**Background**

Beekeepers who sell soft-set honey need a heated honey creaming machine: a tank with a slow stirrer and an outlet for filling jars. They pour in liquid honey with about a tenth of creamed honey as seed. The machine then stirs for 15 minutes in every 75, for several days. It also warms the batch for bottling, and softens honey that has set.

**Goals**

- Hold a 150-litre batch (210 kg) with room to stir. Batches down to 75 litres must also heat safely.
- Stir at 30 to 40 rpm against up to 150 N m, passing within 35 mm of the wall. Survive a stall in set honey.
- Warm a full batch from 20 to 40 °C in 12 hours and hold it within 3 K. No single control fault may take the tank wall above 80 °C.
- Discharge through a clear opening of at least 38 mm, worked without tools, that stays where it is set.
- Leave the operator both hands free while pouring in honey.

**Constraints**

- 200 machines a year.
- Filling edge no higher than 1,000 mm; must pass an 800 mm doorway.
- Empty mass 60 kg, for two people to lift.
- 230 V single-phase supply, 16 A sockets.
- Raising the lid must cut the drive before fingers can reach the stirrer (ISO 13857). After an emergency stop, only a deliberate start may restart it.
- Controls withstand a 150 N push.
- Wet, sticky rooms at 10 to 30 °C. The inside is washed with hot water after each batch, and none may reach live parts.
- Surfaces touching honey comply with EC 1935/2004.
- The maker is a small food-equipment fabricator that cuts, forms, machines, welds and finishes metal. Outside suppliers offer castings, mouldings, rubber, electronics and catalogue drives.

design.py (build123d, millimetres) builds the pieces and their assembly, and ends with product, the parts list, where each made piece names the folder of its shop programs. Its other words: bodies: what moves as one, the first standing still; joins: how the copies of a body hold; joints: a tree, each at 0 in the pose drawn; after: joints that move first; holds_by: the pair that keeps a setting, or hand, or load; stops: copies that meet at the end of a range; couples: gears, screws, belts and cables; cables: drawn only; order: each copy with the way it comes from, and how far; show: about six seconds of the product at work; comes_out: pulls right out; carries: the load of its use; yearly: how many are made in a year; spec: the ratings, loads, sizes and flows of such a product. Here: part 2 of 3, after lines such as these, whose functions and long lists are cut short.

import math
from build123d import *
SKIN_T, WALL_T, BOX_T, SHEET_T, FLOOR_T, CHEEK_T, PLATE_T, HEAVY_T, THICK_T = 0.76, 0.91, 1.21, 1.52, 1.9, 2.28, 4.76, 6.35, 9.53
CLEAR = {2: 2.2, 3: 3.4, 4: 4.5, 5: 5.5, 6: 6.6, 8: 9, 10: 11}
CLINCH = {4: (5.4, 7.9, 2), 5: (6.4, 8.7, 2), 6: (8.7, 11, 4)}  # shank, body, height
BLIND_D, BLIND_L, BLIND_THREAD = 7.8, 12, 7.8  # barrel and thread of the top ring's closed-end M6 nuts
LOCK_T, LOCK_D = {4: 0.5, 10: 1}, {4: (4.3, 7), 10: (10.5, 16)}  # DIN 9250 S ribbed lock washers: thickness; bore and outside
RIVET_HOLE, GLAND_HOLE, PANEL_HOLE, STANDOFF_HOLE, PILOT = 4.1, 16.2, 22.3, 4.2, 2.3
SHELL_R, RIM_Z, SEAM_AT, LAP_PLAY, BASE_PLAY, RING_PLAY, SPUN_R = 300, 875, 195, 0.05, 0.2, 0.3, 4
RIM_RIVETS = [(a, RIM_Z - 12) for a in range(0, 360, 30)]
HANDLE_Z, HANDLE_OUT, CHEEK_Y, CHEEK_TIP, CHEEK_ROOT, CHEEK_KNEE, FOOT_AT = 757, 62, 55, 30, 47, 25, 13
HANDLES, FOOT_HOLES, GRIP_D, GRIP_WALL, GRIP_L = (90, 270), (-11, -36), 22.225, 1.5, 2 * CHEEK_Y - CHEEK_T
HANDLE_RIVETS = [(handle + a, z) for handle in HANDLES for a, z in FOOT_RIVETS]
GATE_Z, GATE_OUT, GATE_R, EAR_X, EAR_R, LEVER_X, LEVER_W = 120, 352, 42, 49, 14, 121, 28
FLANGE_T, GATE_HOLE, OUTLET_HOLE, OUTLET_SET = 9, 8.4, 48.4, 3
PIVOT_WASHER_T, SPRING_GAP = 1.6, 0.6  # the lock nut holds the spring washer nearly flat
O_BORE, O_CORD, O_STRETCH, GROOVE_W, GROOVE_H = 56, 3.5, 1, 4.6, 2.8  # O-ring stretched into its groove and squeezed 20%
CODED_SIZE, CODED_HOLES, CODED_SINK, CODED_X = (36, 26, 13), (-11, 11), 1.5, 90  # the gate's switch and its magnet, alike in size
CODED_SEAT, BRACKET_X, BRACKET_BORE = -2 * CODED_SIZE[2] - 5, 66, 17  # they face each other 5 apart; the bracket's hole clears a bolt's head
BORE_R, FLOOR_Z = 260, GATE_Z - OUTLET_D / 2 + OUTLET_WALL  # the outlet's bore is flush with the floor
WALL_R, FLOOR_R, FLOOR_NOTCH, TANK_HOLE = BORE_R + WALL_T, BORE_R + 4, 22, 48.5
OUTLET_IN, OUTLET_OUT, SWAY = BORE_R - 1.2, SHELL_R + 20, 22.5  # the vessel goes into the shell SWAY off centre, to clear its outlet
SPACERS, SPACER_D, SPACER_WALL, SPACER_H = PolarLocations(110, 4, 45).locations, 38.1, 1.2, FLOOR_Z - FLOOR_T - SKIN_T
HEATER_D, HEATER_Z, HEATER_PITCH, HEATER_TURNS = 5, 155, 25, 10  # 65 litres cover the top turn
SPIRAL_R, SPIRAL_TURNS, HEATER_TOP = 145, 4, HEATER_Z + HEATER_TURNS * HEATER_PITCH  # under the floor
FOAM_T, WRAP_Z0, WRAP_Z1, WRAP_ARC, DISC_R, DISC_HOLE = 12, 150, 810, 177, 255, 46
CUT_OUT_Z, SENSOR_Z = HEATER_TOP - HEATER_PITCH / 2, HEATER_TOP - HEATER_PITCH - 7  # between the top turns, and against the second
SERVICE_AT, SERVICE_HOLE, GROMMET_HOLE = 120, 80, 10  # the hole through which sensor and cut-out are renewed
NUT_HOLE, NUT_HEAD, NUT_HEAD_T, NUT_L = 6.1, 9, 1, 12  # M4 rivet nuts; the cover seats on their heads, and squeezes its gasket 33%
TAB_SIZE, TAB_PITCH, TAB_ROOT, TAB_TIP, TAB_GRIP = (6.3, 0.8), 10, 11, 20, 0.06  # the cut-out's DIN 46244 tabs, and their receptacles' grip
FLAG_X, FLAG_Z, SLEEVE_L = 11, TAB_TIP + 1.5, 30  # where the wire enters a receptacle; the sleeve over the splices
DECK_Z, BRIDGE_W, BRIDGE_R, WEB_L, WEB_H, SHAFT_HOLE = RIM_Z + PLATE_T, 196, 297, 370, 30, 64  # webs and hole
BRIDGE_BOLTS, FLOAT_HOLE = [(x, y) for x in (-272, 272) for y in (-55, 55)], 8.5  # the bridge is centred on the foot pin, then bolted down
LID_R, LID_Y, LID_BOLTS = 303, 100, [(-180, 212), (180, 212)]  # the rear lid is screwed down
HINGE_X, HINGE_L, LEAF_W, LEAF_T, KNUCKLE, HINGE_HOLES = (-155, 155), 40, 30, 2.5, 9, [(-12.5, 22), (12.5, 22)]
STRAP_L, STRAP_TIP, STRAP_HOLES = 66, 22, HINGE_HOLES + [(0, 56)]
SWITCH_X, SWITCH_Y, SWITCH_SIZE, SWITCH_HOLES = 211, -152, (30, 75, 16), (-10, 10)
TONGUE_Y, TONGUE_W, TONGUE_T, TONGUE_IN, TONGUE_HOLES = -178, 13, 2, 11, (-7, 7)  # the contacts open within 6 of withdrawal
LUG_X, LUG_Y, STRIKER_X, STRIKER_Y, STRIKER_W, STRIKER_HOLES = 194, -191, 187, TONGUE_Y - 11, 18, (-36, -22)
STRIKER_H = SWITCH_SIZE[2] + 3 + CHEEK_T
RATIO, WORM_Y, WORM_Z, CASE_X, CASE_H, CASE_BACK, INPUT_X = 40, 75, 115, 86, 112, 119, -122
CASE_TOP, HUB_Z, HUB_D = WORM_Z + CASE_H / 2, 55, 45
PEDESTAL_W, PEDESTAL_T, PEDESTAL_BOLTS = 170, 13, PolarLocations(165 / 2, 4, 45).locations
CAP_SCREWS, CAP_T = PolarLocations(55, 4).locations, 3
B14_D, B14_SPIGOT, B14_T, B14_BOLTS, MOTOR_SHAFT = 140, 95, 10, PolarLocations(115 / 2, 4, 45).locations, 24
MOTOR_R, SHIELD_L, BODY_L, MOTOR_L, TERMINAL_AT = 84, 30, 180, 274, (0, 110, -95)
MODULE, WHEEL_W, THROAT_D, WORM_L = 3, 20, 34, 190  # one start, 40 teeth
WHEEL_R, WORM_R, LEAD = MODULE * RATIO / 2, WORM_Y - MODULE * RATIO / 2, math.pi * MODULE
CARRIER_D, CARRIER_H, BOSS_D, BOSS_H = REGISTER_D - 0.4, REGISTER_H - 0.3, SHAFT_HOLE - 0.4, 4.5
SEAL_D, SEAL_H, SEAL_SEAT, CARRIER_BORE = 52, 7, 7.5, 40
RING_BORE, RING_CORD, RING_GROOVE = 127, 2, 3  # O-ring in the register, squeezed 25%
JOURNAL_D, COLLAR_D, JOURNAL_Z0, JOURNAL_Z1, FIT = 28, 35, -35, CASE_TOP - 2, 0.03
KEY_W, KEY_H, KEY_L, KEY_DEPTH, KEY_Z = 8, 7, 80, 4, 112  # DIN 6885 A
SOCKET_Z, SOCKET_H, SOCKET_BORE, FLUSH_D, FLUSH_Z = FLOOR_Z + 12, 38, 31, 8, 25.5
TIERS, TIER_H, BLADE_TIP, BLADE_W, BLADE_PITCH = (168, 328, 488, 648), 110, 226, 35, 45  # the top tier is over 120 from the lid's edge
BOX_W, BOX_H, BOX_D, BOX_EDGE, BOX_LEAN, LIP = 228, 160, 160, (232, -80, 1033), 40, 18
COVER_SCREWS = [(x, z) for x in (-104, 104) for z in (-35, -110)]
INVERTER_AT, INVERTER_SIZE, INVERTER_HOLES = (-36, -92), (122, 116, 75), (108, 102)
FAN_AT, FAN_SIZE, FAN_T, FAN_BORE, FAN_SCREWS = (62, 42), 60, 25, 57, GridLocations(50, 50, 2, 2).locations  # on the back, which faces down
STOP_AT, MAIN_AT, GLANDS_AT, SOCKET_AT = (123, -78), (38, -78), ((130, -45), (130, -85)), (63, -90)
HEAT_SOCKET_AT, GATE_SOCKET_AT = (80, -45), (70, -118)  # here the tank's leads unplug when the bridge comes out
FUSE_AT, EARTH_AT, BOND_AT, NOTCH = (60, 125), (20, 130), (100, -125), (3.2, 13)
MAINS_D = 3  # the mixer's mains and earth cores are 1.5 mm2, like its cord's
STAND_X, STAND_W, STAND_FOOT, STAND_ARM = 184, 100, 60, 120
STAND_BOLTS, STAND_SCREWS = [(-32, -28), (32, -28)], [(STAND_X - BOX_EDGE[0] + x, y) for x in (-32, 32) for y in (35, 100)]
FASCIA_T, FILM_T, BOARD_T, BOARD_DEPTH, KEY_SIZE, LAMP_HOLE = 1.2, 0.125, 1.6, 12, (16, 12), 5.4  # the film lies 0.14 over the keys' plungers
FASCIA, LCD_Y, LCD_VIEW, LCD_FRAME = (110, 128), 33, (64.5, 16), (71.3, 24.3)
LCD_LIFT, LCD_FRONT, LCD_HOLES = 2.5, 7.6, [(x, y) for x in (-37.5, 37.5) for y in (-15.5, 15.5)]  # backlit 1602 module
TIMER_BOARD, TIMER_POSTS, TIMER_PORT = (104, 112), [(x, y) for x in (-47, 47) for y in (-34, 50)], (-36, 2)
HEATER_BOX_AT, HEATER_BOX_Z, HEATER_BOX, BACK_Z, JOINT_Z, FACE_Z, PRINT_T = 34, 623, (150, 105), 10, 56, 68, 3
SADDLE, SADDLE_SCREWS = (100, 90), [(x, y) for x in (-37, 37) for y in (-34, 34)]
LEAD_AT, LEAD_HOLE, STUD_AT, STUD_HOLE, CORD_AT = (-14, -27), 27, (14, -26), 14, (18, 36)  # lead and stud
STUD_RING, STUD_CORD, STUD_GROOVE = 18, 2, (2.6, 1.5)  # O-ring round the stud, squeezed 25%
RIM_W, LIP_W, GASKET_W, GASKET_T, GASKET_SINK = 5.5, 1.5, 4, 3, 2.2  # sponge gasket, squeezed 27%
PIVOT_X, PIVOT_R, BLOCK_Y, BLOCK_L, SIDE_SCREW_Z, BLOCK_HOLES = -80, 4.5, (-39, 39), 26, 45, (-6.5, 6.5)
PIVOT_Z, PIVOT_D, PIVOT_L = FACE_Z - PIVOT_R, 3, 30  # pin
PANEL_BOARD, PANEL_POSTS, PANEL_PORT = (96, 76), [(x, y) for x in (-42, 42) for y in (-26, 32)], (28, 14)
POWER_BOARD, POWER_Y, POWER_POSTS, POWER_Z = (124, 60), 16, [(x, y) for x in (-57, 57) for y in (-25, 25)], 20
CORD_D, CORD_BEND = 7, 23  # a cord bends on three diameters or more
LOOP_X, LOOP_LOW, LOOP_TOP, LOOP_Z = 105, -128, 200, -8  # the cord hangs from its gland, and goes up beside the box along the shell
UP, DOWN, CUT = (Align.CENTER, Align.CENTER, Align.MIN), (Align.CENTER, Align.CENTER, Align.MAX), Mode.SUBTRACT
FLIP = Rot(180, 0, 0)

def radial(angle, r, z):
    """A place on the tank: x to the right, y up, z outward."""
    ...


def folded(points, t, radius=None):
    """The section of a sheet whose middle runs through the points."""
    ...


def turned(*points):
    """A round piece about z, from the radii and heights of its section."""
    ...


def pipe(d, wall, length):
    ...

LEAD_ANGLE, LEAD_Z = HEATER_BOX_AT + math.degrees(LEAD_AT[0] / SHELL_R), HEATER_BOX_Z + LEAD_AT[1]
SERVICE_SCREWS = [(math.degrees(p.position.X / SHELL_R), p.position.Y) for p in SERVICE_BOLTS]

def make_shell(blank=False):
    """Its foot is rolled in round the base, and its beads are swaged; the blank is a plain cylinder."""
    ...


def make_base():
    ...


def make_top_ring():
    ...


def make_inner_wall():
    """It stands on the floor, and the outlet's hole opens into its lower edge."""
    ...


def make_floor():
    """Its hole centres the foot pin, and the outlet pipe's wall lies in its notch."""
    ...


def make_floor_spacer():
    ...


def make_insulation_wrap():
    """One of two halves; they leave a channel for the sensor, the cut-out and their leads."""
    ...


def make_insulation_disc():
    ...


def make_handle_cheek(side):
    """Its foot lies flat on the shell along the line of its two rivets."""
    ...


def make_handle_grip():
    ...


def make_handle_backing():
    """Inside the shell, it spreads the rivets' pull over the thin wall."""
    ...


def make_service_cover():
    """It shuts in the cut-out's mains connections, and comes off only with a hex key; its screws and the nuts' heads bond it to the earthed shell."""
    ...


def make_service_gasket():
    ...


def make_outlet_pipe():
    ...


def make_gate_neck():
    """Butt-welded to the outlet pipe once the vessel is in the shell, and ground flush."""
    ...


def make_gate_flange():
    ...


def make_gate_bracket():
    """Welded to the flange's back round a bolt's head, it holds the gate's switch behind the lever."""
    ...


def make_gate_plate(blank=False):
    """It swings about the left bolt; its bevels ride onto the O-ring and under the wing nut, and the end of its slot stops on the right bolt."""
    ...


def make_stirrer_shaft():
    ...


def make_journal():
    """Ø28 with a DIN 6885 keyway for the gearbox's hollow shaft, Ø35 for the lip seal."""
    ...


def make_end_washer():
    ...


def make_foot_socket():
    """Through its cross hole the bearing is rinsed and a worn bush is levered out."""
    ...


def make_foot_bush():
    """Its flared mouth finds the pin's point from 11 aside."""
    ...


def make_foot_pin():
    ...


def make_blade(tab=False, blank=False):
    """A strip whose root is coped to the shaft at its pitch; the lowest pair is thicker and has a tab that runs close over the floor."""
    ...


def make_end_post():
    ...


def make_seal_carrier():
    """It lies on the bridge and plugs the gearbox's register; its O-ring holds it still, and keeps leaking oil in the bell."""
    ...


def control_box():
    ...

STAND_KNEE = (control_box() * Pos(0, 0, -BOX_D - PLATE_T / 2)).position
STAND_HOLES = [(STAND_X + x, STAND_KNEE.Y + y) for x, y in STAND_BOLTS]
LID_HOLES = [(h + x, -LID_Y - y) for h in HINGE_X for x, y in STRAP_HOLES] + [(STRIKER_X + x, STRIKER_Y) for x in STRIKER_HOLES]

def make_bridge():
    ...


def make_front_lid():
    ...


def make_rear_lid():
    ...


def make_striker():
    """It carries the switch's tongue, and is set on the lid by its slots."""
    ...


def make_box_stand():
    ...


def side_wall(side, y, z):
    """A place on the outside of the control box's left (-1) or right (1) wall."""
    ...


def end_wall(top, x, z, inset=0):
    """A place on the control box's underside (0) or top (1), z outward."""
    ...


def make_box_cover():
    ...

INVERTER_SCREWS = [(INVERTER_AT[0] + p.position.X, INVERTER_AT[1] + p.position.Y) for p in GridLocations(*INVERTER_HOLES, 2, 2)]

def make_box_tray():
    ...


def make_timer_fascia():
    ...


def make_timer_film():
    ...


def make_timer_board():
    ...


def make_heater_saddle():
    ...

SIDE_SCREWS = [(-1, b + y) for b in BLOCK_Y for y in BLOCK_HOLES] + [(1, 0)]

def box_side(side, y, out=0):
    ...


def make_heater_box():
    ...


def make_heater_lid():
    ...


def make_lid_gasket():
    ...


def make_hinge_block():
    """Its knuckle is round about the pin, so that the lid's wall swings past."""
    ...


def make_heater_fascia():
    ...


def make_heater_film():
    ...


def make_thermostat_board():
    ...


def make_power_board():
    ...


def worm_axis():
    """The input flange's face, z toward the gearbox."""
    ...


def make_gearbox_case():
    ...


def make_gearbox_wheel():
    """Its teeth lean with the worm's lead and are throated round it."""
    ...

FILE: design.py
def make_gearbox_worm():
    start, root, tip = -INPUT_X - 2.25 * LEAD, WORM_R - 1.5 * MODULE, WORM_R + MODULE
    with BuildPart() as worm:
        with BuildSketch(Plane.XZ):
            Polygon(*[(r, start + s * (LEAD / 4 - (r - WORM_R) * math.tan(math.radians(20)))) for r, s in ((root, -1), (tip, -1), (tip, 1), (root, 1))], align=None)
        sweep(path=Helix(LEAD, 4.5 * LEAD, WORM_R, (0, 0, start), mode=Mode.PRIVATE), is_frenet=True)
        add(turned((0, 5), (17.5, 5), (17.5, 60), (20, 60), (20, 66), (11, 66), (11, WORM_L), (0, WORM_L)))
        Cylinder(MOTOR_SHAFT / 2, 55, align=UP, mode=CUT)
        Box(MOTOR_SHAFT / 2 + 3.3, KEY_W, 55, align=(Align.MIN, Align.CENTER, Align.MIN), mode=CUT)
    return worm.part


def make_gearbox_cap():
    with BuildPart() as cap:
        add(turned((36, 0), (63, 0), (63, CAP_T), (41, CAP_T), (40, 15), (38, 17), (0, 17), (0, 14), (36, 14)))
        with Locations(*CAP_SCREWS):
            Hole(CLEAR[6] / 2)
    return cap.part

def make_motor_housing():
    with BuildPart() as housing:
        with BuildSketch(Plane.XY.offset(-SHIELD_L)):
            Circle(B14_D / 2)
            with PolarLocations(MOTOR_R - 9, 36):
                Rectangle(18, 3)  # fins
            with PolarLocations(MOTOR_R - 9, 4):
                Rectangle(18, 16)
        extrude(amount=SHIELD_L - BODY_L)
        Cylinder(B14_D / 2, SHIELD_L, align=DOWN)
        Cylinder(B14_SPIGOT / 2, 3, align=UP)
        with Locations((0, 0, -SHIELD_L)):  # ears and bolt heads of the end shield
            with PolarLocations(MOTOR_R - 8, 4):
                Cylinder(8, 16, align=UP)
                Cylinder(4.5, 22, align=UP)
        with Locations(Location((0, 8 - MOTOR_R, -91), (90, 0, 0))):  # bosses for feet
            with GridLocations(100, 48, 2, 2):
                Box(18, 22, 34, align=DOWN)
                Hole(4, 12)
            with GridLocations(100, 0, 2, 1), Locations((0, -14, -4)):  # their ribs
                Box(5, 130, 30, align=DOWN)
        with Locations(Location((0, -MOTOR_R, -103), (90, 0, 0))):  # seats and ribs on the middle rail
            with GridLocations(0, 64, 1, 2):
                Cylinder(4, 2)
                Hole(1.5, 4)
            with GridLocations(0, 64, 1, 3), Locations((-3.5, 0, 0), (3.5, 0, 0)):
                Box(7, 3, 2)
        with Locations(TERMINAL_AT):
            Box(98, 46, 98, align=(Align.CENTER, Align.MAX, Align.CENTER))
            Box(102, 8, 102, align=(Align.CENTER, Align.MIN, Align.CENTER))
            with Locations(Location((-49, -16, 0), (0, -90, 0))):
                Cylinder(10, 12, align=UP)
        with Locations(*B14_BOLTS):
            Hole(8 / 2, 14)  # M8
        Hole(MOTOR_SHAFT / 2 + 0.1)
    return housing.part


def make_motor_cowl():
    with BuildPart() as cowl:
        with BuildSketch(Plane.XZ) as section:
            Polygon((0, -MOTOR_L), (MOTOR_R, -MOTOR_L), (MOTOR_R, -BODY_L - 24), (MOTOR_R + 2, -BODY_L - 20), (MOTOR_R + 2, -BODY_L), (0, -BODY_L), align=None)
            fillet(section.vertices().group_by(Axis.Y)[0].sort_by(Axis.X)[-1], 22)
        revolve(axis=Axis.Z)
        offset(amount=-2.5, openings=cowl.faces().sort_by(Axis.Z)[-1])
        with Locations(Location((0, -MOTOR_R - 2, -BODY_L - 10), (90, 0, 0))):
            Cylinder(3.5, 4)  # screw
        with BuildSketch(Plane.XY.offset(-MOTOR_L)):  # grille
            for r, count in ((22, 12), (36, 20), (50, 28)):
                with PolarLocations(r, count):
                    Rectangle(9, 7)
        extrude(amount=3, mode=CUT)
    return cowl.part


def make_motor_shaft():
    with BuildPart() as shaft:
        with Locations((0, 0, 50)):
            Cylinder(MOTOR_SHAFT / 2 - 0.01, MOTOR_L + 35, align=DOWN)
        with Locations((MOTOR_SHAFT / 2 - 0.5, 0, 27)):
            Box(KEY_H, KEY_W, 40)
        with Locations((0, 0, 35 - MOTOR_L)):
            with PolarLocations(0, 3, angular_range=180):
                Box(130, 3, 30)  # fan
    return shaft.part


def make_key():
    with BuildPart() as key:
        with BuildSketch():
            SlotOverall(KEY_L, KEY_W)
        extrude(amount=KEY_H)
    return key.part


def make_shaft_seal():
    return turned((COLLAR_D / 2, 2), (SEAL_D / 2 - 4, 0), (SEAL_D / 2, 0), (SEAL_D / 2, SEAL_H), (SEAL_D / 2 - 2, SEAL_H), (SEAL_D / 2 - 2, 3), (COLLAR_D / 2, 5))


def make_o_ring(bore, cord):
    return Torus((bore + cord) / 2, cord / 2)


def make_heating_cable():
    with BuildPart() as turn:
        path = Helix(HEATER_PITCH, HEATER_PITCH * HEATER_TURNS, WALL_R + HEATER_D / 2, mode=Mode.PRIVATE)
        with BuildSketch(Plane(path @ 0, z_dir=path % 0)):
            Circle(HEATER_D / 2)
        sweep(path=path, is_frenet=True)
    return turn.part


def make_floor_cable():
    with BuildPart() as cable:
        with BuildLine() as path:
            for k in range(2 * SPIRAL_TURNS):
                CenterArc(((k % 2 - 0.5) * HEATER_PITCH / 2, 0), SPIRAL_R + (k + 0.5) * HEATER_PITCH / 2, 180 * k, 180)
        with BuildSketch(Plane.XZ):
            with Locations((SPIRAL_R, 0)):
                Circle(HEATER_D / 2)
        sweep(path=path.wire())
    return cable.part


def make_sensor():
    return Box(10, 8, 6, align=UP)


def make_grommet():
    r = GROMMET_HOLE / 2
    return turned((CORD_D / 2, 2), (r + 2, 2), (r + 2, 0), (r, 0), (r, -1), (r + 0.8, -1), (r, -3), (CORD_D / 2, -3))


def make_cut_out():
    with BuildPart() as cut_out:
        add(turned((0, 0), (8.5, 0), (8.5, 4.5), (7.5, 4.5), (7.5, TAB_ROOT), (0, TAB_ROOT)))
        with GridLocations(0, TAB_PITCH, 1, 2):
            Box(*TAB_SIZE, TAB_TIP, align=UP)
    return cut_out.part


def make_receptacle():
    """Its housing covers the tab down to the cut-out's body; the wire leaves sideways."""
    with BuildPart() as receptacle:
        with Locations((0, 0, TAB_ROOT)):
            Box(9.5, 4.5, FLAG_Z - TAB_ROOT, align=UP)
        with Locations(Location((FLAG_X, 0, FLAG_Z), (0, 90, 0))):
            Cylinder(3, FLAG_X + 5, align=DOWN)
            Hole(2.1, FLAG_X + 3.5)
        Box(TAB_SIZE[0], TAB_SIZE[1] - TAB_GRIP, TAB_TIP, align=UP, mode=CUT)
    return receptacle.part


def make_splice_sleeve():
    """It is shrunk onto the heater lead's end; the insulated crimps inside it are not drawn"""
    return pipe(CORD_D + 3, 1.5, SLEEVE_L)


def make_hinge_leaf(side):
    """The fixed leaf (1) has the outer knuckles and the pin, the moving one (-1) the middle knuckle and a tapered strap."""
    with BuildPart() as leaf:
        with BuildSketch():
            with Locations((0, side * (LEAF_W + KNUCKLE / 2 + 0.3) / 2)):
                RectangleRounded(HINGE_L, LEAF_W - KNUCKLE / 2 - 0.3, 2)
            if side < 0:
                Polygon((-HINGE_L / 2, 2 - LEAF_W), (-STRAP_TIP / 2, -STRAP_L), (STRAP_TIP / 2, -STRAP_L), (HINGE_L / 2, 2 - LEAF_W), align=None)
            with Locations(*[(x, side * y) for x, y in (HINGE_HOLES if side > 0 else STRAP_HOLES)]):
                Circle(CLEAR[4] / 2, mode=CUT)
        extrude(amount=LEAF_T)
        for x in (-14, 14) if side > 0 else (0,):
            length = 12 if side > 0 else 15.8
            with Locations((x, side * KNUCKLE / 2, 0)):
                Box(length, KNUCKLE, LEAF_T, align=UP)
            with Locations(Location((x, 0, KNUCKLE / 2), (0, 90, 0))):
                Cylinder(KNUCKLE / 2, length)
        with Locations(Location((0, 0, KNUCKLE / 2), (0, 90, 0))):
            Cylinder(2 if side > 0 else 2.02, HINGE_L, mode=Mode.ADD if side > 0 else CUT)
    return leaf.part

def make_lid_switch():
    """Only its own tongue closes it; drawing the tongue out forces both contacts open."""
    with BuildPart() as switch:
        Box(*SWITCH_SIZE, align=UP)
        with Locations(*[(x, 0) for x in SWITCH_HOLES]):
            Hole(CLEAR[4] / 2)
        with Locations((0, TONGUE_Y - SWITCH_Y, SWITCH_SIZE[2])):
            Box(TONGUE_W + 2, TONGUE_T + 2.5, TONGUE_IN + 2, align=DOWN, mode=CUT)
    return switch.part


def make_switch_tongue():
    y, m, tip = TONGUE_Y - STRIKER_Y, TONGUE_T / 2, SWITCH_SIZE[2] - TONGUE_IN - STRIKER_H
    with BuildPart() as tongue:
        with BuildSketch(Plane.YZ):
            add(folded([(0, m), (y, m), (y, tip)], TONGUE_T, 1.5))
        extrude(amount=TONGUE_W / 2, both=True)
        Box(28, 14, TONGUE_T, align=UP)
        with Locations(*[(x, 0) for x in TONGUE_HOLES]):
            Hole(CLEAR[4] / 2)
        with Locations((0, y, tip + 2)):
            Box(TONGUE_W - 6, 2 * TONGUE_T, 4, align=UP, mode=CUT)  # turns the switch's cam
    return tongue.part


def make_coded_half():
    """The gate's switch, or its magnet."""
    with BuildPart() as half:
        Box(*CODED_SIZE, align=UP)
        with Locations(*[(x, 0, CODED_SIZE[2]) for x in CODED_HOLES]):
            CounterBoreHole(CLEAR[4] / 2, 4.2, CODED_SINK)
    return half.part


def make_inverter():
    with BuildPart() as inverter:
        Box(*INVERTER_SIZE, align=UP)
        with Locations((0, 0, 8)):
            with GridLocations(0, 10, 1, 9):
                Box(INVERTER_SIZE[0], 6, 22, align=UP, mode=CUT)  # heat sink
        with GridLocations(*INVERTER_HOLES, 2, 2):
            Cylinder(4 / 2, 8, align=UP, mode=CUT)  # M4
    return inverter.part


def make_fan_frame():
    with BuildPart() as frame:
        with BuildSketch(Plane.XY, Plane.XY.offset(FAN_T - 4)):
            RectangleRounded(FAN_SIZE, FAN_SIZE, 4)
        extrude(amount=4)
        Cylinder(FAN_SIZE / 2 - 0.2, FAN_T, align=UP)
        Hole(FAN_BORE / 2)
        with Locations(*FAN_SCREWS):
            Hole(4.3 / 2)
        Cylinder(15.5, 3, align=UP)
        with PolarLocations(22, 3):
            Box(14, 4, 3, align=UP)
        with Locations(FLIP):
            CounterBoreHole(1.53, 3.2, 1.5)
    return frame.part


def make_fan_rotor():
    with BuildPart() as rotor:
        with Locations((0, 0, FAN_T / 2 + 1)):
            Cylinder(15.5, FAN_T - 5)
            with PolarLocations(20, 7):
                Box(13, 18, 1, rotation=(50, 0, 0))
        add(turned((0, 0.5), (3, 0.5), (3, 1.45), (1.5, 1.45), (1.5, 5), (0, 5)))  # spindle and clip
    return rotor.part


def make_stop_collar():
    return turned((0, -13), (11, -13), (11, 0), (13.5, 0), (13.5, 11), (9.1, 11), (9.1, 3), (0, 3))


def make_stop_label():
    return pipe(45, (45 - PANEL_HOLE) / 2, 1)


def make_stop_head():
    with BuildPart() as head:
        add(turned((0, 8), (9, 8), (9, 16), (13.6, 16), (13.6, 7), (15, 7), (15, 32), (16.5, 33), (16.5, 40), (0, 41)))
        fillet(head.edges().filter_by(GeomType.CIRCLE).sort_by(Axis.Z)[-1], 3)
    return head.part


def contact_block(size):
    """It screws onto the operator's barrel from behind the panel."""
    with BuildPart(mode=Mode.PRIVATE) as block:
        Cylinder(14.5, 12, align=DOWN)
        with Locations((0, 0, -12)):
            Box(*size, align=DOWN)
        Hole(11, 13)
    return block.part


def make_stop_contacts():
    return contact_block((20, 38, 32))


def make_main_switch_plate():
    with BuildPart() as plate:
        with BuildSketch():
            RectangleRounded(64, 64, 4)
        extrude(amount=9)
        add(turned((0, -12), (11, -12), (11, 0), (31, 0), (30, 25), (27, 25), (27, 12), (0, 12)))
        Box(NOTCH[0] - 0.2, NOTCH[1] - 0.3, 1, align=(Align.CENTER, Align.MIN, Align.MAX))
        with Locations((0, 0, 18)):
            with PolarLocations(29, 3, -15):
                Box(8, 10, 7, mode=CUT)  # padlock slots
        with Locations((0, 0, 12)):
            Hole(4.05, 20)
    return plate.part


def make_main_switch_knob():
    with BuildPart() as knob:
        add(turned((0, -7), (4, -7), (4, 12), (26.5, 12), (26.5, 22), (0, 22)))
        with BuildSketch(Plane.XY.offset(22)):
            SlotOverall(46, 14)
        extrude(amount=18, taper=4)
    return knob.part


def make_main_switch_contacts():
    return contact_block((44, 40, 26))


def make_lcd_module():
    with BuildPart() as module:
        with Locations((-13, 15.5)):
            Box(41, 2.5, LCD_LIFT, align=UP)  # pin header
        with Locations((0, 0, LCD_LIFT)):
            Box(80, 36, BOARD_T, align=UP)
            Box(*LCD_FRAME, BOARD_T + LCD_FRONT, align=UP)
        with Locations(*LCD_HOLES):
            Hole(2.5 / 2)
    return module.part

def make_gland():
    with BuildPart() as gland:
        add(turned((0, -8), (8, -8), (8, 0), (7.6, 0), (7.6, 5.5), (10.6, 5.5), (10.6, 19), (7.6, 25), (0, 25)))
        with BuildSketch():
            RegularPolygon(9.5, 6, major_radius=False)
        extrude(amount=3.5)
        Hole(CORD_D / 2)
    return gland.part


def make_fuse_holder():
    return turned((0, -34), (6, -34), (6, -10), (8, -10), (8, 0), (10, 0), (10, 3), (7, 3), (7, 11), (0, 11))


def make_connector():
    return turned((0, -13), (5, -13), (5, -9), (8, -9), (8, 0), (9.5, 0), (9.5, 2), (8, 2), (8, 5), (9, 5), (9, 14), (7.5, 14), (7.5, 26), (4.5, 34), (0, 34))


def make_plug():
    """Angled CEE 7/7 plug: its face on z = 0, the cord leaves along y."""
    with BuildPart() as plug:
        add(turned((0, 0), (18.4, 0), (18.4, 17.5), (19.5, 17.5), (19.5, 21), (13, 33), (0, 33)))
        with Locations(Location((0, 0, 25), (-90, 0, 0))):
            Cone(8, 4.5, 52, align=UP)
        with GridLocations(36.8, 0, 2, 1):
            Box(5, 5.4, 17.5, align=UP, mode=CUT)
    return plug.part


def make_plug_pins():
    with BuildPart() as pins:
        with GridLocations(19, 0, 2, 1):
            Cylinder(2.4, 19, align=DOWN)
        Box(24, 5, 0.5, align=DOWN)
    return pins.part


def make_ring_terminal():
    with BuildPart() as terminal:
        with BuildSketch():
            Circle(4)
            Rectangle(14, 4, align=(Align.MIN, Align.CENTER))
            Circle(4.3 / 2, mode=CUT)
        extrude(amount=0.8)
    return terminal.part


# ---------------------------------------------------------------- Fasteners

HEXAGON = {2: (4, 0, 1.6), 4: (7, 2.8, 3.2), 6: (10, 4, 5.2), 8: (13, 5.3, 6.8), 10: (16, 6.4, 8.4), 16: (22, 0, 5)}  # across flats, head, nut


def hexagon(d, height):
    with BuildPart(mode=Mode.PRIVATE) as prism:
        with BuildSketch():
            RegularPolygon(HEXAGON[d][0] / 2, 6, major_radius=False)
        extrude(amount=height)
    return prism.part


def make_bolt(d, length):
    with BuildPart() as bolt:
        add(hexagon(d, HEXAGON[d][1]))
        Cylinder(d / 2, length, align=DOWN)
    return bolt.part


def make_nut(d, insert=0):
    with BuildPart() as nut:
        add(hexagon(d, HEXAGON[d][2]))
        Cylinder(0.45 * HEXAGON[d][0], HEXAGON[d][2] + insert, align=UP)
        Hole(d / 2)
    return nut.part


def make_screw(d, length, head=None, height=None):
    """Button head, unless the head's sizes are given."""
    r, h = (head or 1.9 * d) / 2, height or 0.55 * d
    with BuildPart() as screw:
        add(turned((0, -length), (d / 2, -length), (d / 2, 0), (r, 0), (r, 0.3 * h), (0.75 * r, 0.75 * h), (0.42 * r, h), (0, h)))
        with BuildSketch(Plane.XY.offset(h)):
            RegularPolygon(0.33 * d, 6)
        extrude(amount=-0.6 * h, mode=CUT)
    return screw.part


def make_lock_washer(d):
    """Drawn pressed flat; the ribs that bite into the head and the work are left off"""
    bore, outside = LOCK_D[d]
    return pipe(outside, (outside - bore) / 2, LOCK_T[d])


def make_wing_nut():
    with BuildPart() as nut:
        with BuildSketch(Plane.XZ) as wings:
            Polygon((-6, 2), (6, 2), (22, 15), (15, 23), (5, 10), (-5, 10), (-15, 23), (-22, 15), align=None)
            fillet(wings.vertices().filter_by_position(Axis.Y, 14, 24), 4)
        extrude(amount=1.6, both=True)
        Cone(8, 6.4, 10.4, align=UP)
        Hole(4)
    return nut.part


def make_clinch_nut(d):
    shank, body, height = CLINCH[d]
    return turned((d / 2, -0.9), (shank / 2, -0.9), (shank / 2, 0), (body / 2, 0), (body / 2, height), (d / 2, height))


def make_ring_nut():
    """Closed at its end, so that no wash water runs into the heater's jacket while the bridge is off."""
    with BuildPart() as nut:
        add(make_clinch_nut(6))
        Cylinder(BLIND_D / 2, BLIND_L, align=UP)
        Cylinder(6 / 2, BLIND_L - 2, align=UP, mode=CUT)  # M6
    return nut.part


def make_rivet(grip):
    return turned((1, 1.4), (2.6, 1.2), (4, 0.4), (4, 0), (2, 0), (2, -grip), (2.9, -grip), (2.9, -grip - 2), (2, -grip - 4), (1, -grip - 4))


def make_rivet_nut():
    """Closed at its end, and drawn as set."""
    r, collar = NUT_HOLE / 2 - 0.05, -SKIN_T - 1.2
    return turned((0, -NUT_L), (r, -NUT_L), (r, collar), (4, collar), (4, -SKIN_T), (r, -SKIN_T), (r, 0), (NUT_HEAD / 2, 0), (NUT_HEAD / 2, NUT_HEAD_T),
                  (2.35, NUT_HEAD_T), (2.35, collar), (2, collar), (2, 1 - NUT_L), (0, 1 - NUT_L))


def make_clinch_stud():
    return turned((0, -0.9), (3.5, -0.9), (3.5, 0), (2, 0), (2, 12), (0, 12))


def make_grooved_pin():
    """The ridges on its first half are not drawn"""
    return turned((0, 0), (PIVOT_D / 2, 0), (PIVOT_D / 2, PIVOT_L - 0.5), (PIVOT_D / 2 - 0.3, PIVOT_L), (0, PIVOT_L))


# ---------------------------------------------------------------- Places

DECK = Pos(0, 0, DECK_Z)
GATE = radial(0, GATE_OUT, GATE_Z)
MOTOR = DECK * worm_axis()
BOX = control_box()
FACE = BOX * Pos(0, BOX_H / 2)
BACK = BOX * Pos(0, 0, -BOX_D)
STOP, MAIN = BOX * side_wall(1, *STOP_AT), BOX * side_wall(1, *MAIN_AT)
SOCKET, FUSE = BOX * end_wall(0, *SOCKET_AT, BOX_T), BACK * Pos(*FUSE_AT) * FLIP
INVERTER = BOX * end_wall(0, *INVERTER_AT, 2 * BOX_T) * FLIP
THERMO = radial(HEATER_BOX_AT, SHELL_R, HEATER_BOX_Z)
GLANDS = [BOX * side_wall(-1, *p) for p in GLANDS_AT] + [
    THERMO * Location((CORD_AT[0], -HEATER_BOX[1] / 2, CORD_AT[1]), (90, 0, 0)), THERMO * Pos(*LEAD_AT, BACK_Z + PRINT_T)]
GROMMET, SERVICE, FAN = radial(LEAD_ANGLE, SHELL_R, LEAD_Z), radial(SERVICE_AT, SHELL_R, CUT_OUT_Z), BACK * Pos(*FAN_AT, BOX_T)
POWER, PANEL_PCB = THERMO * Pos(0, POWER_Y, POWER_Z), THERMO * Pos(0, 0, FACE_Z - BOARD_DEPTH - BOARD_T)
TIMER_PCB = FACE * Pos(0, 0, -BOARD_DEPTH - BOARD_T)
LCD = TIMER_PCB * Pos(0, LCD_Y, BOARD_T)
EARTHS = [BACK * Pos(*EARTH_AT, BOX_T), THERMO * Pos(*STUD_AT, BACK_Z), BOX * side_wall(-1, *BOND_AT) * Pos(0, 0, -BOX_T) * FLIP]
SENSOR, CUT_OUT = radial(SERVICE_AT, WALL_R, SENSOR_Z), radial(SERVICE_AT, WALL_R, CUT_OUT_Z)
SERVICE_COVER, TABS = Pos(0, 0, CUT_OUT_Z) * Rot(0, 0, SERVICE_AT), [CUT_OUT * Pos(0, s * TAB_PITCH / 2) for s in (1, -1)]
SERVICE_NUTS, SLEEVE = [SERVICE_COVER * radial(a, SHELL_R, z) for a, z in SERVICE_SCREWS], SERVICE * Location((0, 25, -15), (0, 90, 0))
WINDING, SPIRAL = [Pos(0, 0, z) * Rot(0, 0, SERVICE_AT - 88) for z in (HEATER_Z, FLOOR_Z - FLOOR_T - HEATER_D / 2)]
SWITCH, TONGUE = DECK * Pos(SWITCH_X, SWITCH_Y), DECK * Pos(SWITCH_X, STRIKER_Y, STRIKER_H)
GATE_SWITCH = GATE * Pos(CODED_X, 0, CODED_SEAT)
HEAT_SOCKET, GATE_SOCKET = BOX * end_wall(0, *HEAT_SOCKET_AT, BOX_T), BOX * end_wall(0, *GATE_SOCKET_AT, BOX_T)
PLUG = Location((40, 400, 19.5), (0, 90, 0)) * Rot(0, 0, 180)
GRIPS = [Pos(0, 0, HANDLE_Z) * Rot(0, 0, a - 90) * Pos(SHELL_R, 0) for a in HANDLES]
ARMS = [(turn, z) for z in TIERS for turn in (0, 180)]
STRIPS = [Pos(0, 0, z + up) * Rot(0, 0, turn) * Rot(BLADE_PITCH, 0, 0) for turn, z in ARMS for up in (0, TIER_H)]
RIVETS = {"Rim rivet": [radial(a, SHELL_R + SHEET_T + RING_PLAY, z) for a, z in RIM_RIVETS],
          "Handle rivet": [radial(a, SHELL_R + CHEEK_T, z) for a, z in HANDLE_RIVETS]}
HINGES = [DECK * Pos(x, -LID_Y) for x in HINGE_X]

if __name__ == "__main__":
    spacer, grip, blade, tab_blade, post = make_floor_spacer(), make_handle_grip(), make_blade(), make_blade(tab=True), make_end_post()
    left_cheek, right_cheek, fixed_leaf, lid_leaf = make_handle_cheek(-1), make_handle_cheek(1), make_hinge_leaf(1), make_hinge_leaf(-1)
    block, gland, plug, pins, terminal = make_hinge_block(), make_gland(), make_plug(), make_plug_pins(), make_ring_terminal()
    clinch_4, clinch_5, ring_nut = make_clinch_nut(4), make_clinch_nut(5), make_ring_nut()
    m4x8, m4x16, m4x20, m5x10, m6x12 = make_screw(4, 8), make_screw(4, 16), make_screw(4, 20), make_screw(5, 10), make_screw(6, 12)
    m3x6, tapping = make_screw(3, 6, 5.6, 2.4), make_screw(2.9, 9.5, 5.5, 2.4)
    rim_bolt, m8x20, m8x30, m10x30 = make_bolt(6, 12), make_bolt(8, 20), make_bolt(8, 30), make_bolt(10, 30)
    nut_4, lock_4, lock_10, nut_16, washer_6 = make_nut(4), make_nut(4, 1.8), make_nut(10, 3), make_nut(16), pipe(18, 5.8, 1.6)
    standoff, stud, grooved_pin = pipe(STANDOFF_HOLE, 0.6, BOARD_DEPTH), make_clinch_stud(), make_grooved_pin()
    rim_rivet, handle_rivet = make_rivet(SHEET_T + RING_PLAY + SKIN_T), make_rivet(2 * CHEEK_T + SKIN_T + LAP_PLAY)
    wrap, backing, washer_4, lock_6, m6x20 = make_insulation_wrap(), make_handle_backing(), pipe(9, 2.35, 0.8), make_nut(6, 1.8), make_screw(6, 20)
    m2x10, m4x6, fan_screw, nut_2, sleeve = make_screw(2, 10, 4, 1.6), make_screw(4, 6), make_screw(5, 10, 8, 2.5), make_nut(2), pipe(4, 0.9, LCD_LIFT)
    rivet_nut, m4x10, receptacle, lock_washer = make_rivet_nut(), make_screw(4, 10), make_receptacle(), make_lock_washer(4)
    connector, coded = make_connector(), make_coded_half()
    assembly = Compound(children=[
        Location() * make_shell(),  # Shell-1
        Location() * make_base(),  # Base-1
        Pos(0, 0, RIM_Z) * make_top_ring(),  # Top ring-1
        Location() * make_inner_wall(),  # Inner wall-1
        Pos(0, 0, FLOOR_Z) * make_floor(),  # Floor-1
        *[Pos(0, 0, SKIN_T) * p * spacer for p in SPACERS],  # Floor spacer
        Pos(0, 0, FLOOR_Z) * make_foot_pin(),  # Foot pin-1
        WINDING * make_heating_cable(),  # Heating cable-1
        SPIRAL * make_floor_cable(),  # Floor heating cable-1
        *[Pos(0, 0, WRAP_Z0) * Rot(0, 0, SERVICE_AT + a) * wrap for a in (90 - WRAP_ARC, 90)],  # Insulation wrap
        Pos(0, 0, FLOOR_Z - FLOOR_T) * make_insulation_disc(),  # Insulation disc-1
        SENSOR * make_sensor(),  # Sensor-1
        CUT_OUT * make_cut_out(),  # Thermal cut-out-1
        *[p * receptacle for p in TABS],  # Receptacle
        SLEEVE * Pos(0, 0, -SLEEVE_L / 2) * make_splice_sleeve(),  # Splice sleeve-1
        *[p * rivet_nut for p in SERVICE_NUTS],  # Service nut
        SERVICE_COVER * make_service_gasket(),  # Service gasket-1
        SERVICE_COVER * make_service_cover(),  # Service cover-1
        *[p * Pos(0, 0, NUT_HEAD_T + BOX_T) * m4x10 for p in SERVICE_NUTS],  # Service screw
        GROMMET * make_grommet(),  # Grommet-1
        *[p * left_cheek for p in GRIPS],  # Left cheek
        *[p * right_cheek for p in GRIPS],  # Right cheek
        *[p * Location((HANDLE_OUT - CHEEK_TIP / 2, GRIP_L / 2, -CHEEK_TIP / 2), (90, 0, 0)) * grip for p in GRIPS],  # Handle grip
        *[Rot(0, 0, a) * backing for a in HANDLES],  # Handle backing
        *[p * rim_rivet for p in RIVETS["Rim rivet"]],  # Rim rivet
        *[p * handle_rivet for p in RIVETS["Handle rivet"]],  # Handle rivet
        *[Pos(*p, RIM_Z - SHEET_T) * FLIP * ring_nut for p in BRIDGE_BOLTS + LID_BOLTS],  # Ring nut
        radial(0, OUTLET_IN, GATE_Z) * make_outlet_pipe(),  # Outlet pipe-1

        radial(0, OUTLET_OUT, GATE_Z) * make_gate_neck(),  # Gate neck-1
        GATE * make_gate_flange(),  # Gate flange-1
        GATE * make_gate_bracket(),  # Gate bracket-1
        GATE * Pos(0, 0, O_CORD / 2 - GROOVE_H) * make_o_ring(O_BORE - O_STRETCH, O_CORD),  # O-ring-1
        GATE * make_gate_plate(),  # Gate plate-1
        GATE * Pos(CODED_X, 0) * FLIP * coded,  # Gate magnet-1
        *[GATE * Pos(CODED_X + x, 0, CODED_SINK - CODED_SIZE[2]) * FLIP * m4x16 for x in CODED_HOLES],  # Magnet screw
        GATE_SWITCH * coded,  # Gate switch-1
        *[GATE_SWITCH * Pos(x, 0, CODED_SIZE[2] - CODED_SINK) * m4x16 for x in CODED_HOLES],  # Gate switch screw
        *[GATE * Pos(x, 0, -FLANGE_T) * FLIP * m8x30 for x in (-EAR_X, EAR_X)],  # Gate bolt
        GATE * Pos(-EAR_X, 0, PLATE_T) * pipe(16, 3.8, PIVOT_WASHER_T),  # Pivot washer-1
        GATE * Pos(-EAR_X, 0, PLATE_T + PIVOT_WASHER_T) * pipe(16, 3.8, 0.5),  # Pivot spring washer-1
        GATE * Pos(-EAR_X, 0, PLATE_T + PIVOT_WASHER_T + SPRING_GAP) * make_nut(8, 2.4),  # Pivot nut-1
        GATE * Pos(EAR_X, 0, PLATE_T) * Rot(0, 0, 65) * make_wing_nut(),  # Wing nut-1
        Pos(0, 0, SOCKET_Z + SOCKET_H) * make_stirrer_shaft(),  # Stirrer shaft-1
        DECK * make_journal(),  # Journal-1
        Pos(0, 0, SOCKET_Z) * make_foot_socket(),  # Foot socket-1
        Pos(0, 0, SOCKET_Z) * make_foot_bush(),  # Foot bush-1
        *[p * tab_blade for p in STRIPS[0:4:2]],  # Bottom blade
        *[p * blade for p in STRIPS[1:4:2] + STRIPS[4:]],  # Blade
        *[Rot(0, 0, turn) * Location((BLADE_TIP, 0, z + TIER_H / 2), (0, 90, 0)) * post for turn, z in ARMS],  # End post
        DECK * Location((JOURNAL_D / 2 - KEY_DEPTH, 0, KEY_Z), (0, 90, 0)) * make_key(),  # Key-1
        DECK * Pos(0, 0, CASE_TOP) * make_end_washer(),  # End washer-1
        DECK * Pos(0, 0, CASE_TOP + PLATE_T) * make_lock_washer(10),  # End lock washer-1
        DECK * Pos(0, 0, CASE_TOP + PLATE_T + LOCK_T[10]) * make_bolt(10, 25),  # End bolt-1
        DECK * make_bridge(),  # Bridge-1
        *[DECK * Pos(*p) * washer_6 for p in BRIDGE_BOLTS + LID_BOLTS],  # Rim washer
        *[DECK * Pos(*p, 1.6) * rim_bolt for p in BRIDGE_BOLTS + LID_BOLTS],  # Rim bolt
        DECK * make_seal_carrier(),  # Seal carrier-1
        DECK * Pos(0, 0, CARRIER_H / 2) * make_o_ring(RING_BORE, RING_CORD),  # Carrier O-ring-1
        DECK * Pos(0, 0, CARRIER_H - SEAL_SEAT) * make_shaft_seal(),  # Shaft seal-1
        DECK * make_gearbox_case(),  # Gearbox case-1
        DECK * make_gearbox_wheel(),  # Gearbox wheel-1
        MOTOR * make_gearbox_worm(),  # Gearbox worm-1
        DECK * Pos(0, 0, CASE_TOP) * make_gearbox_cap(),  # Gearbox cap-1
        *[DECK * Pos(0, 0, CASE_TOP + CAP_T) * p * m6x12 for p in CAP_SCREWS],  # Cap screw
        *[DECK * Pos(0, 0, PEDESTAL_T) * p * m10x30 for p in PEDESTAL_BOLTS],  # Pedestal bolt
        *[Pos(0, 0, RIM_Z) * p * FLIP * lock_10 for p in PEDESTAL_BOLTS],  # Pedestal nut
        MOTOR * make_motor_housing(),  # Motor housing-1
        MOTOR * make_motor_cowl(),  # Motor cowl-1

        MOTOR * make_motor_shaft(),  # Motor shaft-1
        *[MOTOR * Pos(0, 0, B14_T) * p * m8x20 for p in B14_BOLTS],  # Motor bolt
        DECK * make_front_lid(),  # Front lid-1
        DECK * make_rear_lid(),  # Rear lid-1
        *[p * fixed_leaf for p in HINGES],  # Hinge fixed leaf
        *[p * lid_leaf for p in HINGES],  # Hinge lid leaf
        *[p * Pos(*hole, LEAF_T) * m4x8 for p in HINGES for hole in HINGE_HOLES],  # Hinge screw
        *[DECK * Pos(*p, LEAF_T if k < 6 else CHEEK_T) * m4x16 for k, p in enumerate(LID_HOLES)],  # Lid screw
        *[Pos(*p, RIM_Z) * FLIP * washer_4 for p in LID_HOLES],  # Lid washer
        *[Pos(*p, RIM_Z - 0.8) * FLIP * lock_4 for p in LID_HOLES],  # Lid nut
        DECK * Pos(STRIKER_X, STRIKER_Y) * make_striker(),  # Striker-1
        SWITCH * make_lid_switch(),  # Lid switch-1
        *[SWITCH * Pos(x, 0, SWITCH_SIZE[2]) * m4x20 for x in SWITCH_HOLES],  # Switch screw
        TONGUE * make_switch_tongue(),  # Lid switch tongue-1
        *[TONGUE * Pos(x, 0, TONGUE_T) * m4x6 for x in TONGUE_HOLES],  # Tongue screw
        DECK * Pos(STAND_X, STAND_KNEE.Y) * make_box_stand(),  # Box stand-1
        *[DECK * Pos(*p, PLATE_T) * m6x20 for p in STAND_HOLES],  # Stand screw
        *[Pos(*p, RIM_Z) * FLIP * lock_6 for p in STAND_HOLES],  # Stand nut
        BOX * make_box_tray(),  # Box tray-1
        BOX * make_box_cover(),  # Box cover-1
        *[BACK * Pos(*p, BOX_T) * clinch_5 for p in STAND_SCREWS],  # Back nut
        *[BACK * Pos(*p, -PLATE_T) * FLIP * m5x10 for p in STAND_SCREWS],  # Back screw
        *[BOX * end_wall(top, *p, 2 * BOX_T) * FLIP * clinch_4 for top in (0, 1) for p in COVER_SCREWS],  # Cover nut
        *[BOX * end_wall(top, *p) * lock_washer for top in (0, 1) for p in COVER_SCREWS],  # Cover lock washer
        *[BOX * end_wall(top, *p, -LOCK_T[4]) * m4x8 for top in (0, 1) for p in COVER_SCREWS],  # Cover screw
        INVERTER * make_inverter(),  # Inverter-1
        *[BOX * end_wall(0, *p, BOX_T) * lock_washer for p in INVERTER_SCREWS],  # Inverter lock washer
        *[BOX * end_wall(0, *p, BOX_T - LOCK_T[4]) * m4x8 for p in INVERTER_SCREWS],  # Inverter screw
        FAN * make_fan_frame(),  # Fan frame-1
        FAN * make_fan_rotor(),  # Fan rotor-1
        *[FAN * Pos(0, 0, -BOX_T) * p * FLIP * fan_screw for p in FAN_SCREWS],  # Fan screw
        FUSE * make_fuse_holder(),  # Fuse holder-1
        *[p * connector for p in (SOCKET, GATE_SOCKET)],  # Loop connector
        HEAT_SOCKET * connector,  # Heater connector-1
        *[p * gland for p in GLANDS],  # Gland
        *[p * Pos(0, 0, -t) * FLIP * nut_16 for p, t in zip(GLANDS + [FUSE, SOCKET, HEAT_SOCKET, GATE_SOCKET], (BOX_T, BOX_T, PRINT_T, PRINT_T, BOX_T, BOX_T, BOX_T, BOX_T))],  # Panel nut
        *[p * Pos(0, 0, -t) * stud for p, t in zip(EARTHS, (BOX_T, SHEET_T, BOX_T))],  # Earth stud
        *[p * Pos(0, 0, z) * nut_4 for p in EARTHS for z in (0, 4)],  # Earth nut
        *[p * Pos(0, 0, 3.2) * terminal for p in EARTHS],  # Earth terminal
        STOP * make_stop_label(),  # Stop label-1
        STOP * Pos(0, 0, 1) * make_stop_collar(),  # Stop collar-1
        STOP * Pos(0, 0, 1) * make_stop_head(),  # Stop button-1
        STOP * Pos(0, 0, -BOX_T) * make_stop_contacts(),  # Stop contacts-1
        MAIN * make_main_switch_plate(),  # Main switch plate-1
        MAIN * Rot(0, 0, 90) * make_main_switch_knob(),  # Main switch knob-1
        MAIN * Pos(0, 0, -BOX_T) * make_main_switch_contacts(),  # Main switch contacts-1
        FACE * make_timer_fascia(),  # Timer fascia-1
        FACE * Pos(0, 0, FASCIA_T) * make_timer_film(),  # Timer film-1
        *[FACE * Pos(*p) * FLIP * standoff for p in TIMER_POSTS],  # Standoff
        TIMER_PCB * make_timer_board(),  # Timer board-1
        LCD * make_lcd_module(),  # Timer display-1
        *[LCD * Pos(*p) * sleeve for p in LCD_HOLES],  # Display spacer
        *[LCD * Pos(*p, LCD_LIFT + BOARD_T) * m2x10 for p in LCD_HOLES],  # Display screw
        *[LCD * Pos(*p, -BOARD_T) * FLIP * nut_2 for p in LCD_HOLES],  # Display nut
        *[TIMER_PCB * Pos(*p) * FLIP * m3x6 for p in TIMER_POSTS],  # Timer board screw
        THERMO * make_heater_saddle(),  # Heater saddle-1
        *[THERMO * Pos(*p, BACK_Z - SHEET_T) * FLIP * clinch_4 for p in SADDLE_SCREWS],  # Saddle nut
        *[THERMO * Pos(*p, BACK_Z + PRINT_T) * washer_4 for p in SADDLE_SCREWS],  # Sealing washer
        *[THERMO * Pos(*p, BACK_Z + PRINT_T + 0.8) * m4x8 for p in SADDLE_SCREWS],  # Saddle screw
        EARTHS[1] * Pos(0, 0, STUD_GROOVE[1] - STUD_CORD / 2) * make_o_ring(STUD_RING, STUD_CORD),  # Stud O-ring-1
        THERMO * make_heater_box(),  # Heater box-1
        THERMO * make_heater_lid(),  # Heater lid-1
        THERMO * Pos(0, 0, FACE_Z) * make_heater_fascia(),  # Heater fascia-1
        THERMO * Pos(0, 0, FACE_Z + FASCIA_T) * make_heater_film(),  # Heater film-1
        THERMO * Pos(0, 0, JOINT_Z + GASKET_SINK - GASKET_T) * make_lid_gasket(),  # Lid gasket-1
        *[THERMO * Pos(0, y) * block for y in BLOCK_Y],  # Hinge block
        *[THERMO * Location((PIVOT_X, s * (BLOCK_Y[1] + BLOCK_L / 2 - 4), PIVOT_Z), (s * 90, 0, 0)) * grooved_pin for s in (-1, 1)],  # Hinge pin
        *[THERMO * box_side(*p, PRINT_T) * tapping for p in SIDE_SCREWS],  # Side screw
        POWER * make_power_board(),  # Power board-1
        *[POWER * Pos(*p, BOARD_T) * tapping for p in POWER_POSTS],  # Power board screw
        PANEL_PCB * make_thermostat_board(),  # Thermostat board-1
        *[PANEL_PCB * Pos(*p) * FLIP * tapping for p in PANEL_POSTS],  # Thermostat board screw
        PLUG * plug,  # Plug-1
        PLUG * pins,  # Plug pins-1
    ])


# ---------------------------------------------------------------- Wiring

def at(place, x=0, y=0, z=0):
    return (place * Pos(x, y, z)).position


def lead(d, colour, *points, ends_on=()):
    """A cable through points of the tank; the last ones lie on the bodies of ends_on."""
    points, bodies = [Vector(p) for p in points], ["tank"] * (len(points) - len(ends_on)) + list(ends_on)
    ways = [(points[min(k + 1, len(points) - 1)] - points[max(k - 1, 0)]).normalized() for k in range(len(points))]
    return {"d": d, "finish": colour + " plastic", "through": [list(stop) for stop in zip(bodies, points, ways)]}


def core(colour, *points):
    return lead(2, colour, *points)


def laid(place, *corners):
    """Points 10 apart along a cord that rounds each of its corners."""
    path = FilletPolyline(*corners, radius=CORD_BEND, mode=Mode.PRIVATE).wire()
    steps = round(path.length / 10)
    return [at(place, *path @ (k / steps)) for k in range(steps + 1)]


def inverter_terminal(k):
    return at(INVERTER, 8 * k - 44, -45, INVERTER_SIZE[2])


def port(board, spot, k=0, z=BOARD_T):
    return at(board, spot[0] + k, spot[1], z)


def in_jacket(z, angle=SERVICE_AT, r=SHELL_R - 15):
    return at(radial(angle, r, z))


def to_spiral(r):
    """Down the jacket and under the floor's foam, to an end of the floor's cable."""
    return in_jacket(FLOOR_Z), in_jacket(FLOOR_Z - 25, r=BORE_R), at(SPIRAL, r, 0, -18), at(SPIRAL, r)


def from_tab(k):
    """From a tab of the cut-out, out of its receptacle."""
    return at(TABS[k], z=TAB_TIP), at(TABS[k], FLAG_X / 2, 0, FLAG_Z), at(TABS[k], FLAG_X + 2, 0, FLAG_Z)


MIXER_IN, HEATER_IN, JACKET_IN = at(GLANDS[0], z=-12), at(GLANDS[2], z=-12), at(GLANDS[3], z=28)
SPLICE = at(SLEEVE), at(SLEEVE, z=SLEEVE_L / 2), at(CUT_OUT, 22, 19, 22)  # and the cores' way out of its sleeve

LOOP = laid(THERMO, *[(CORD_AT[0], y, CORD_AT[1]) for y in (-HEATER_BOX[1] / 2 - 25, LOOP_LOW)], (LOOP_X, LOOP_LOW, LOOP_Z), (LOOP_X, LOOP_TOP, LOOP_Z))
CABLES = [
    # Mixer: cord, main switch, fuse, inverter, and three phases with earth to the motor; the mains cord is drawn short
    lead(CORD_D, "white", MIXER_IN, at(GLANDS[0], z=20), (86, -5, 1075), (108, -80, 1010), (230, -70, 930), (292, 20, 893), (235, 215, 860),
         (140, 295, 500), (50, 320, 60), at(PLUG, 0, 52, 25)),
    lead(MAINS_D, "brown", MIXER_IN, at(BOX, 45, 100, -100), at(MAIN, 22, 10, -30)),
    lead(MAINS_D, "blue", MIXER_IN, at(BOX, 40, 100, -55), at(MAIN, -22, 10, -30)),
    lead(MAINS_D, "brown", at(MAIN, 10, 20, -30), at(BOX, 68, 90, -120), at(FUSE, 6, 0, -20)),
    lead(MAINS_D, "brown", at(FUSE, z=-34), at(BOX, 20, 105, -105), inverter_terminal(1)),
    lead(MAINS_D, "blue", at(MAIN, -10, 20, -30), at(BOX, 40, 88, -70), inverter_terminal(2)),
    lead(MAINS_D, "green", MIXER_IN, at(BOX, 20, 130, -125), at(EARTHS[0], 12, 0, 4)),
    lead(MAINS_D, "green", at(EARTHS[0], 12, 0, 4), at(BOX, 10, 100, -120), inverter_terminal(0)),
    lead(MAINS_D, "green", at(EARTHS[0], 12, 0, 4), at(BOX, 0, 145, -110), at(BOX, -70, 105, -100), at(EARTHS[2], 12, 0, 4)),
    lead(CORD_D, "grey", inverter_terminal(4), at(BOX, -70, 120, -85), at(GLANDS[1], z=-8), at(GLANDS[1], z=25), (40, 90, 1098), (-60, 170, 1066),
         (-170, 178, 1062), at(MOTOR, TERMINAL_AT[0] - 61, TERMINAL_AT[1] - 16, TERMINAL_AT[2])),
    # The emergency stop alone, tapped ahead of the lid switch: it latches a trip in the inverter, which only the start key clears
    core("red", at(STOP, -4, 12, -45), at(BOX, 40, 118, -62), inverter_terminal(12)),
    # Two enable loops through the emergency stop, the lid switch and the gate switch; 24 V to the fan; 5 V and RS485 to the timer
    *[wire for k, x in enumerate((-4, 4)) for wire in (
        core("red", inverter_terminal(6 + 2 * k), at(BOX, 40, 105, x - 75), at(STOP, x, -12, -45)),
        core("red", at(STOP, x, 12, -45), at(BOX, 55, 80, x - 105), at(SOCKET, 2, x / 2, -13)),
        core("red", at(SOCKET, -2, x / 2, -13), at(BOX, 60, 32, x - 104), at(GATE_SOCKET, 2, x / 2, -13)),
        core("red", at(GATE_SOCKET, -2, x / 2, -13), at(BOX, 45, 82, x - 95), inverter_terminal(7 + 2 * k)))],
    lead(5, "black", at(GATE_SOCKET, z=34), at(GATE_SOCKET, z=48), (312, -52, 892),
         *[at(radial(a, r, z)) for a, r, z in ((72, 313, 845), (65, 311, 780), (58, 311, 690), (58, 311, 430), (50, 311, 320), (38, 313, 220), (28, 325, 150))],
         at(GATE_SWITCH, 30, 0, 6), at(GATE_SWITCH, CODED_SIZE[0] / 2, 0, 6)),
    lead(5, "black", at(SOCKET, z=34), at(SOCKET, z=48), (280, -45, 910), (250, -50, 915), (234, -70, 893), at(SWITCH, 0, 55, 7), at(SWITCH, 0, SWITCH_SIZE[1] / 2, 7)),
    *[core(colour, inverter_terminal(k), at(BOX, 30, 88, -8 * k - 40), at(FAN, x, FAN_SIZE / 2, FAN_T / 2)) for colour, k, x in (("red", 10, -2), ("black", 11, 2))],
    lead(4, "grey", inverter_terminal(5), at(BOX, -40, 88, -28), port(TIMER_PCB, TIMER_PORT, z=0)),
    # Heater: fed behind the main switch and the fuse; cord and power board; one sheathed lead into the jacket; the cut-out, both heating cables in parallel behind it, and the sensor
    lead(MAINS_D, "brown", at(FUSE, z=-34), at(BOX, 58, 85, -105), at(BOX, 66, 45, -48), at(HEAT_SOCKET, -2, 0, -13)),
    lead(MAINS_D, "blue", at(MAIN, -10, 20, -30), at(BOX, 84, 70, -54), at(BOX, 82, 42, -47), at(HEAT_SOCKET, 2, 0, -13)),
    lead(MAINS_D, "green", at(EARTHS[0], 12, 0, 4), at(BOX, 50, 95, -110), at(BOX, 64, 45, -46), at(HEAT_SOCKET, 0, 2, -13)),
    lead(CORD_D, "black", HEATER_IN, *LOOP, (285, -150, 885), (306, -112, 930), at(HEAT_SOCKET, z=48), at(HEAT_SOCKET, z=34)),
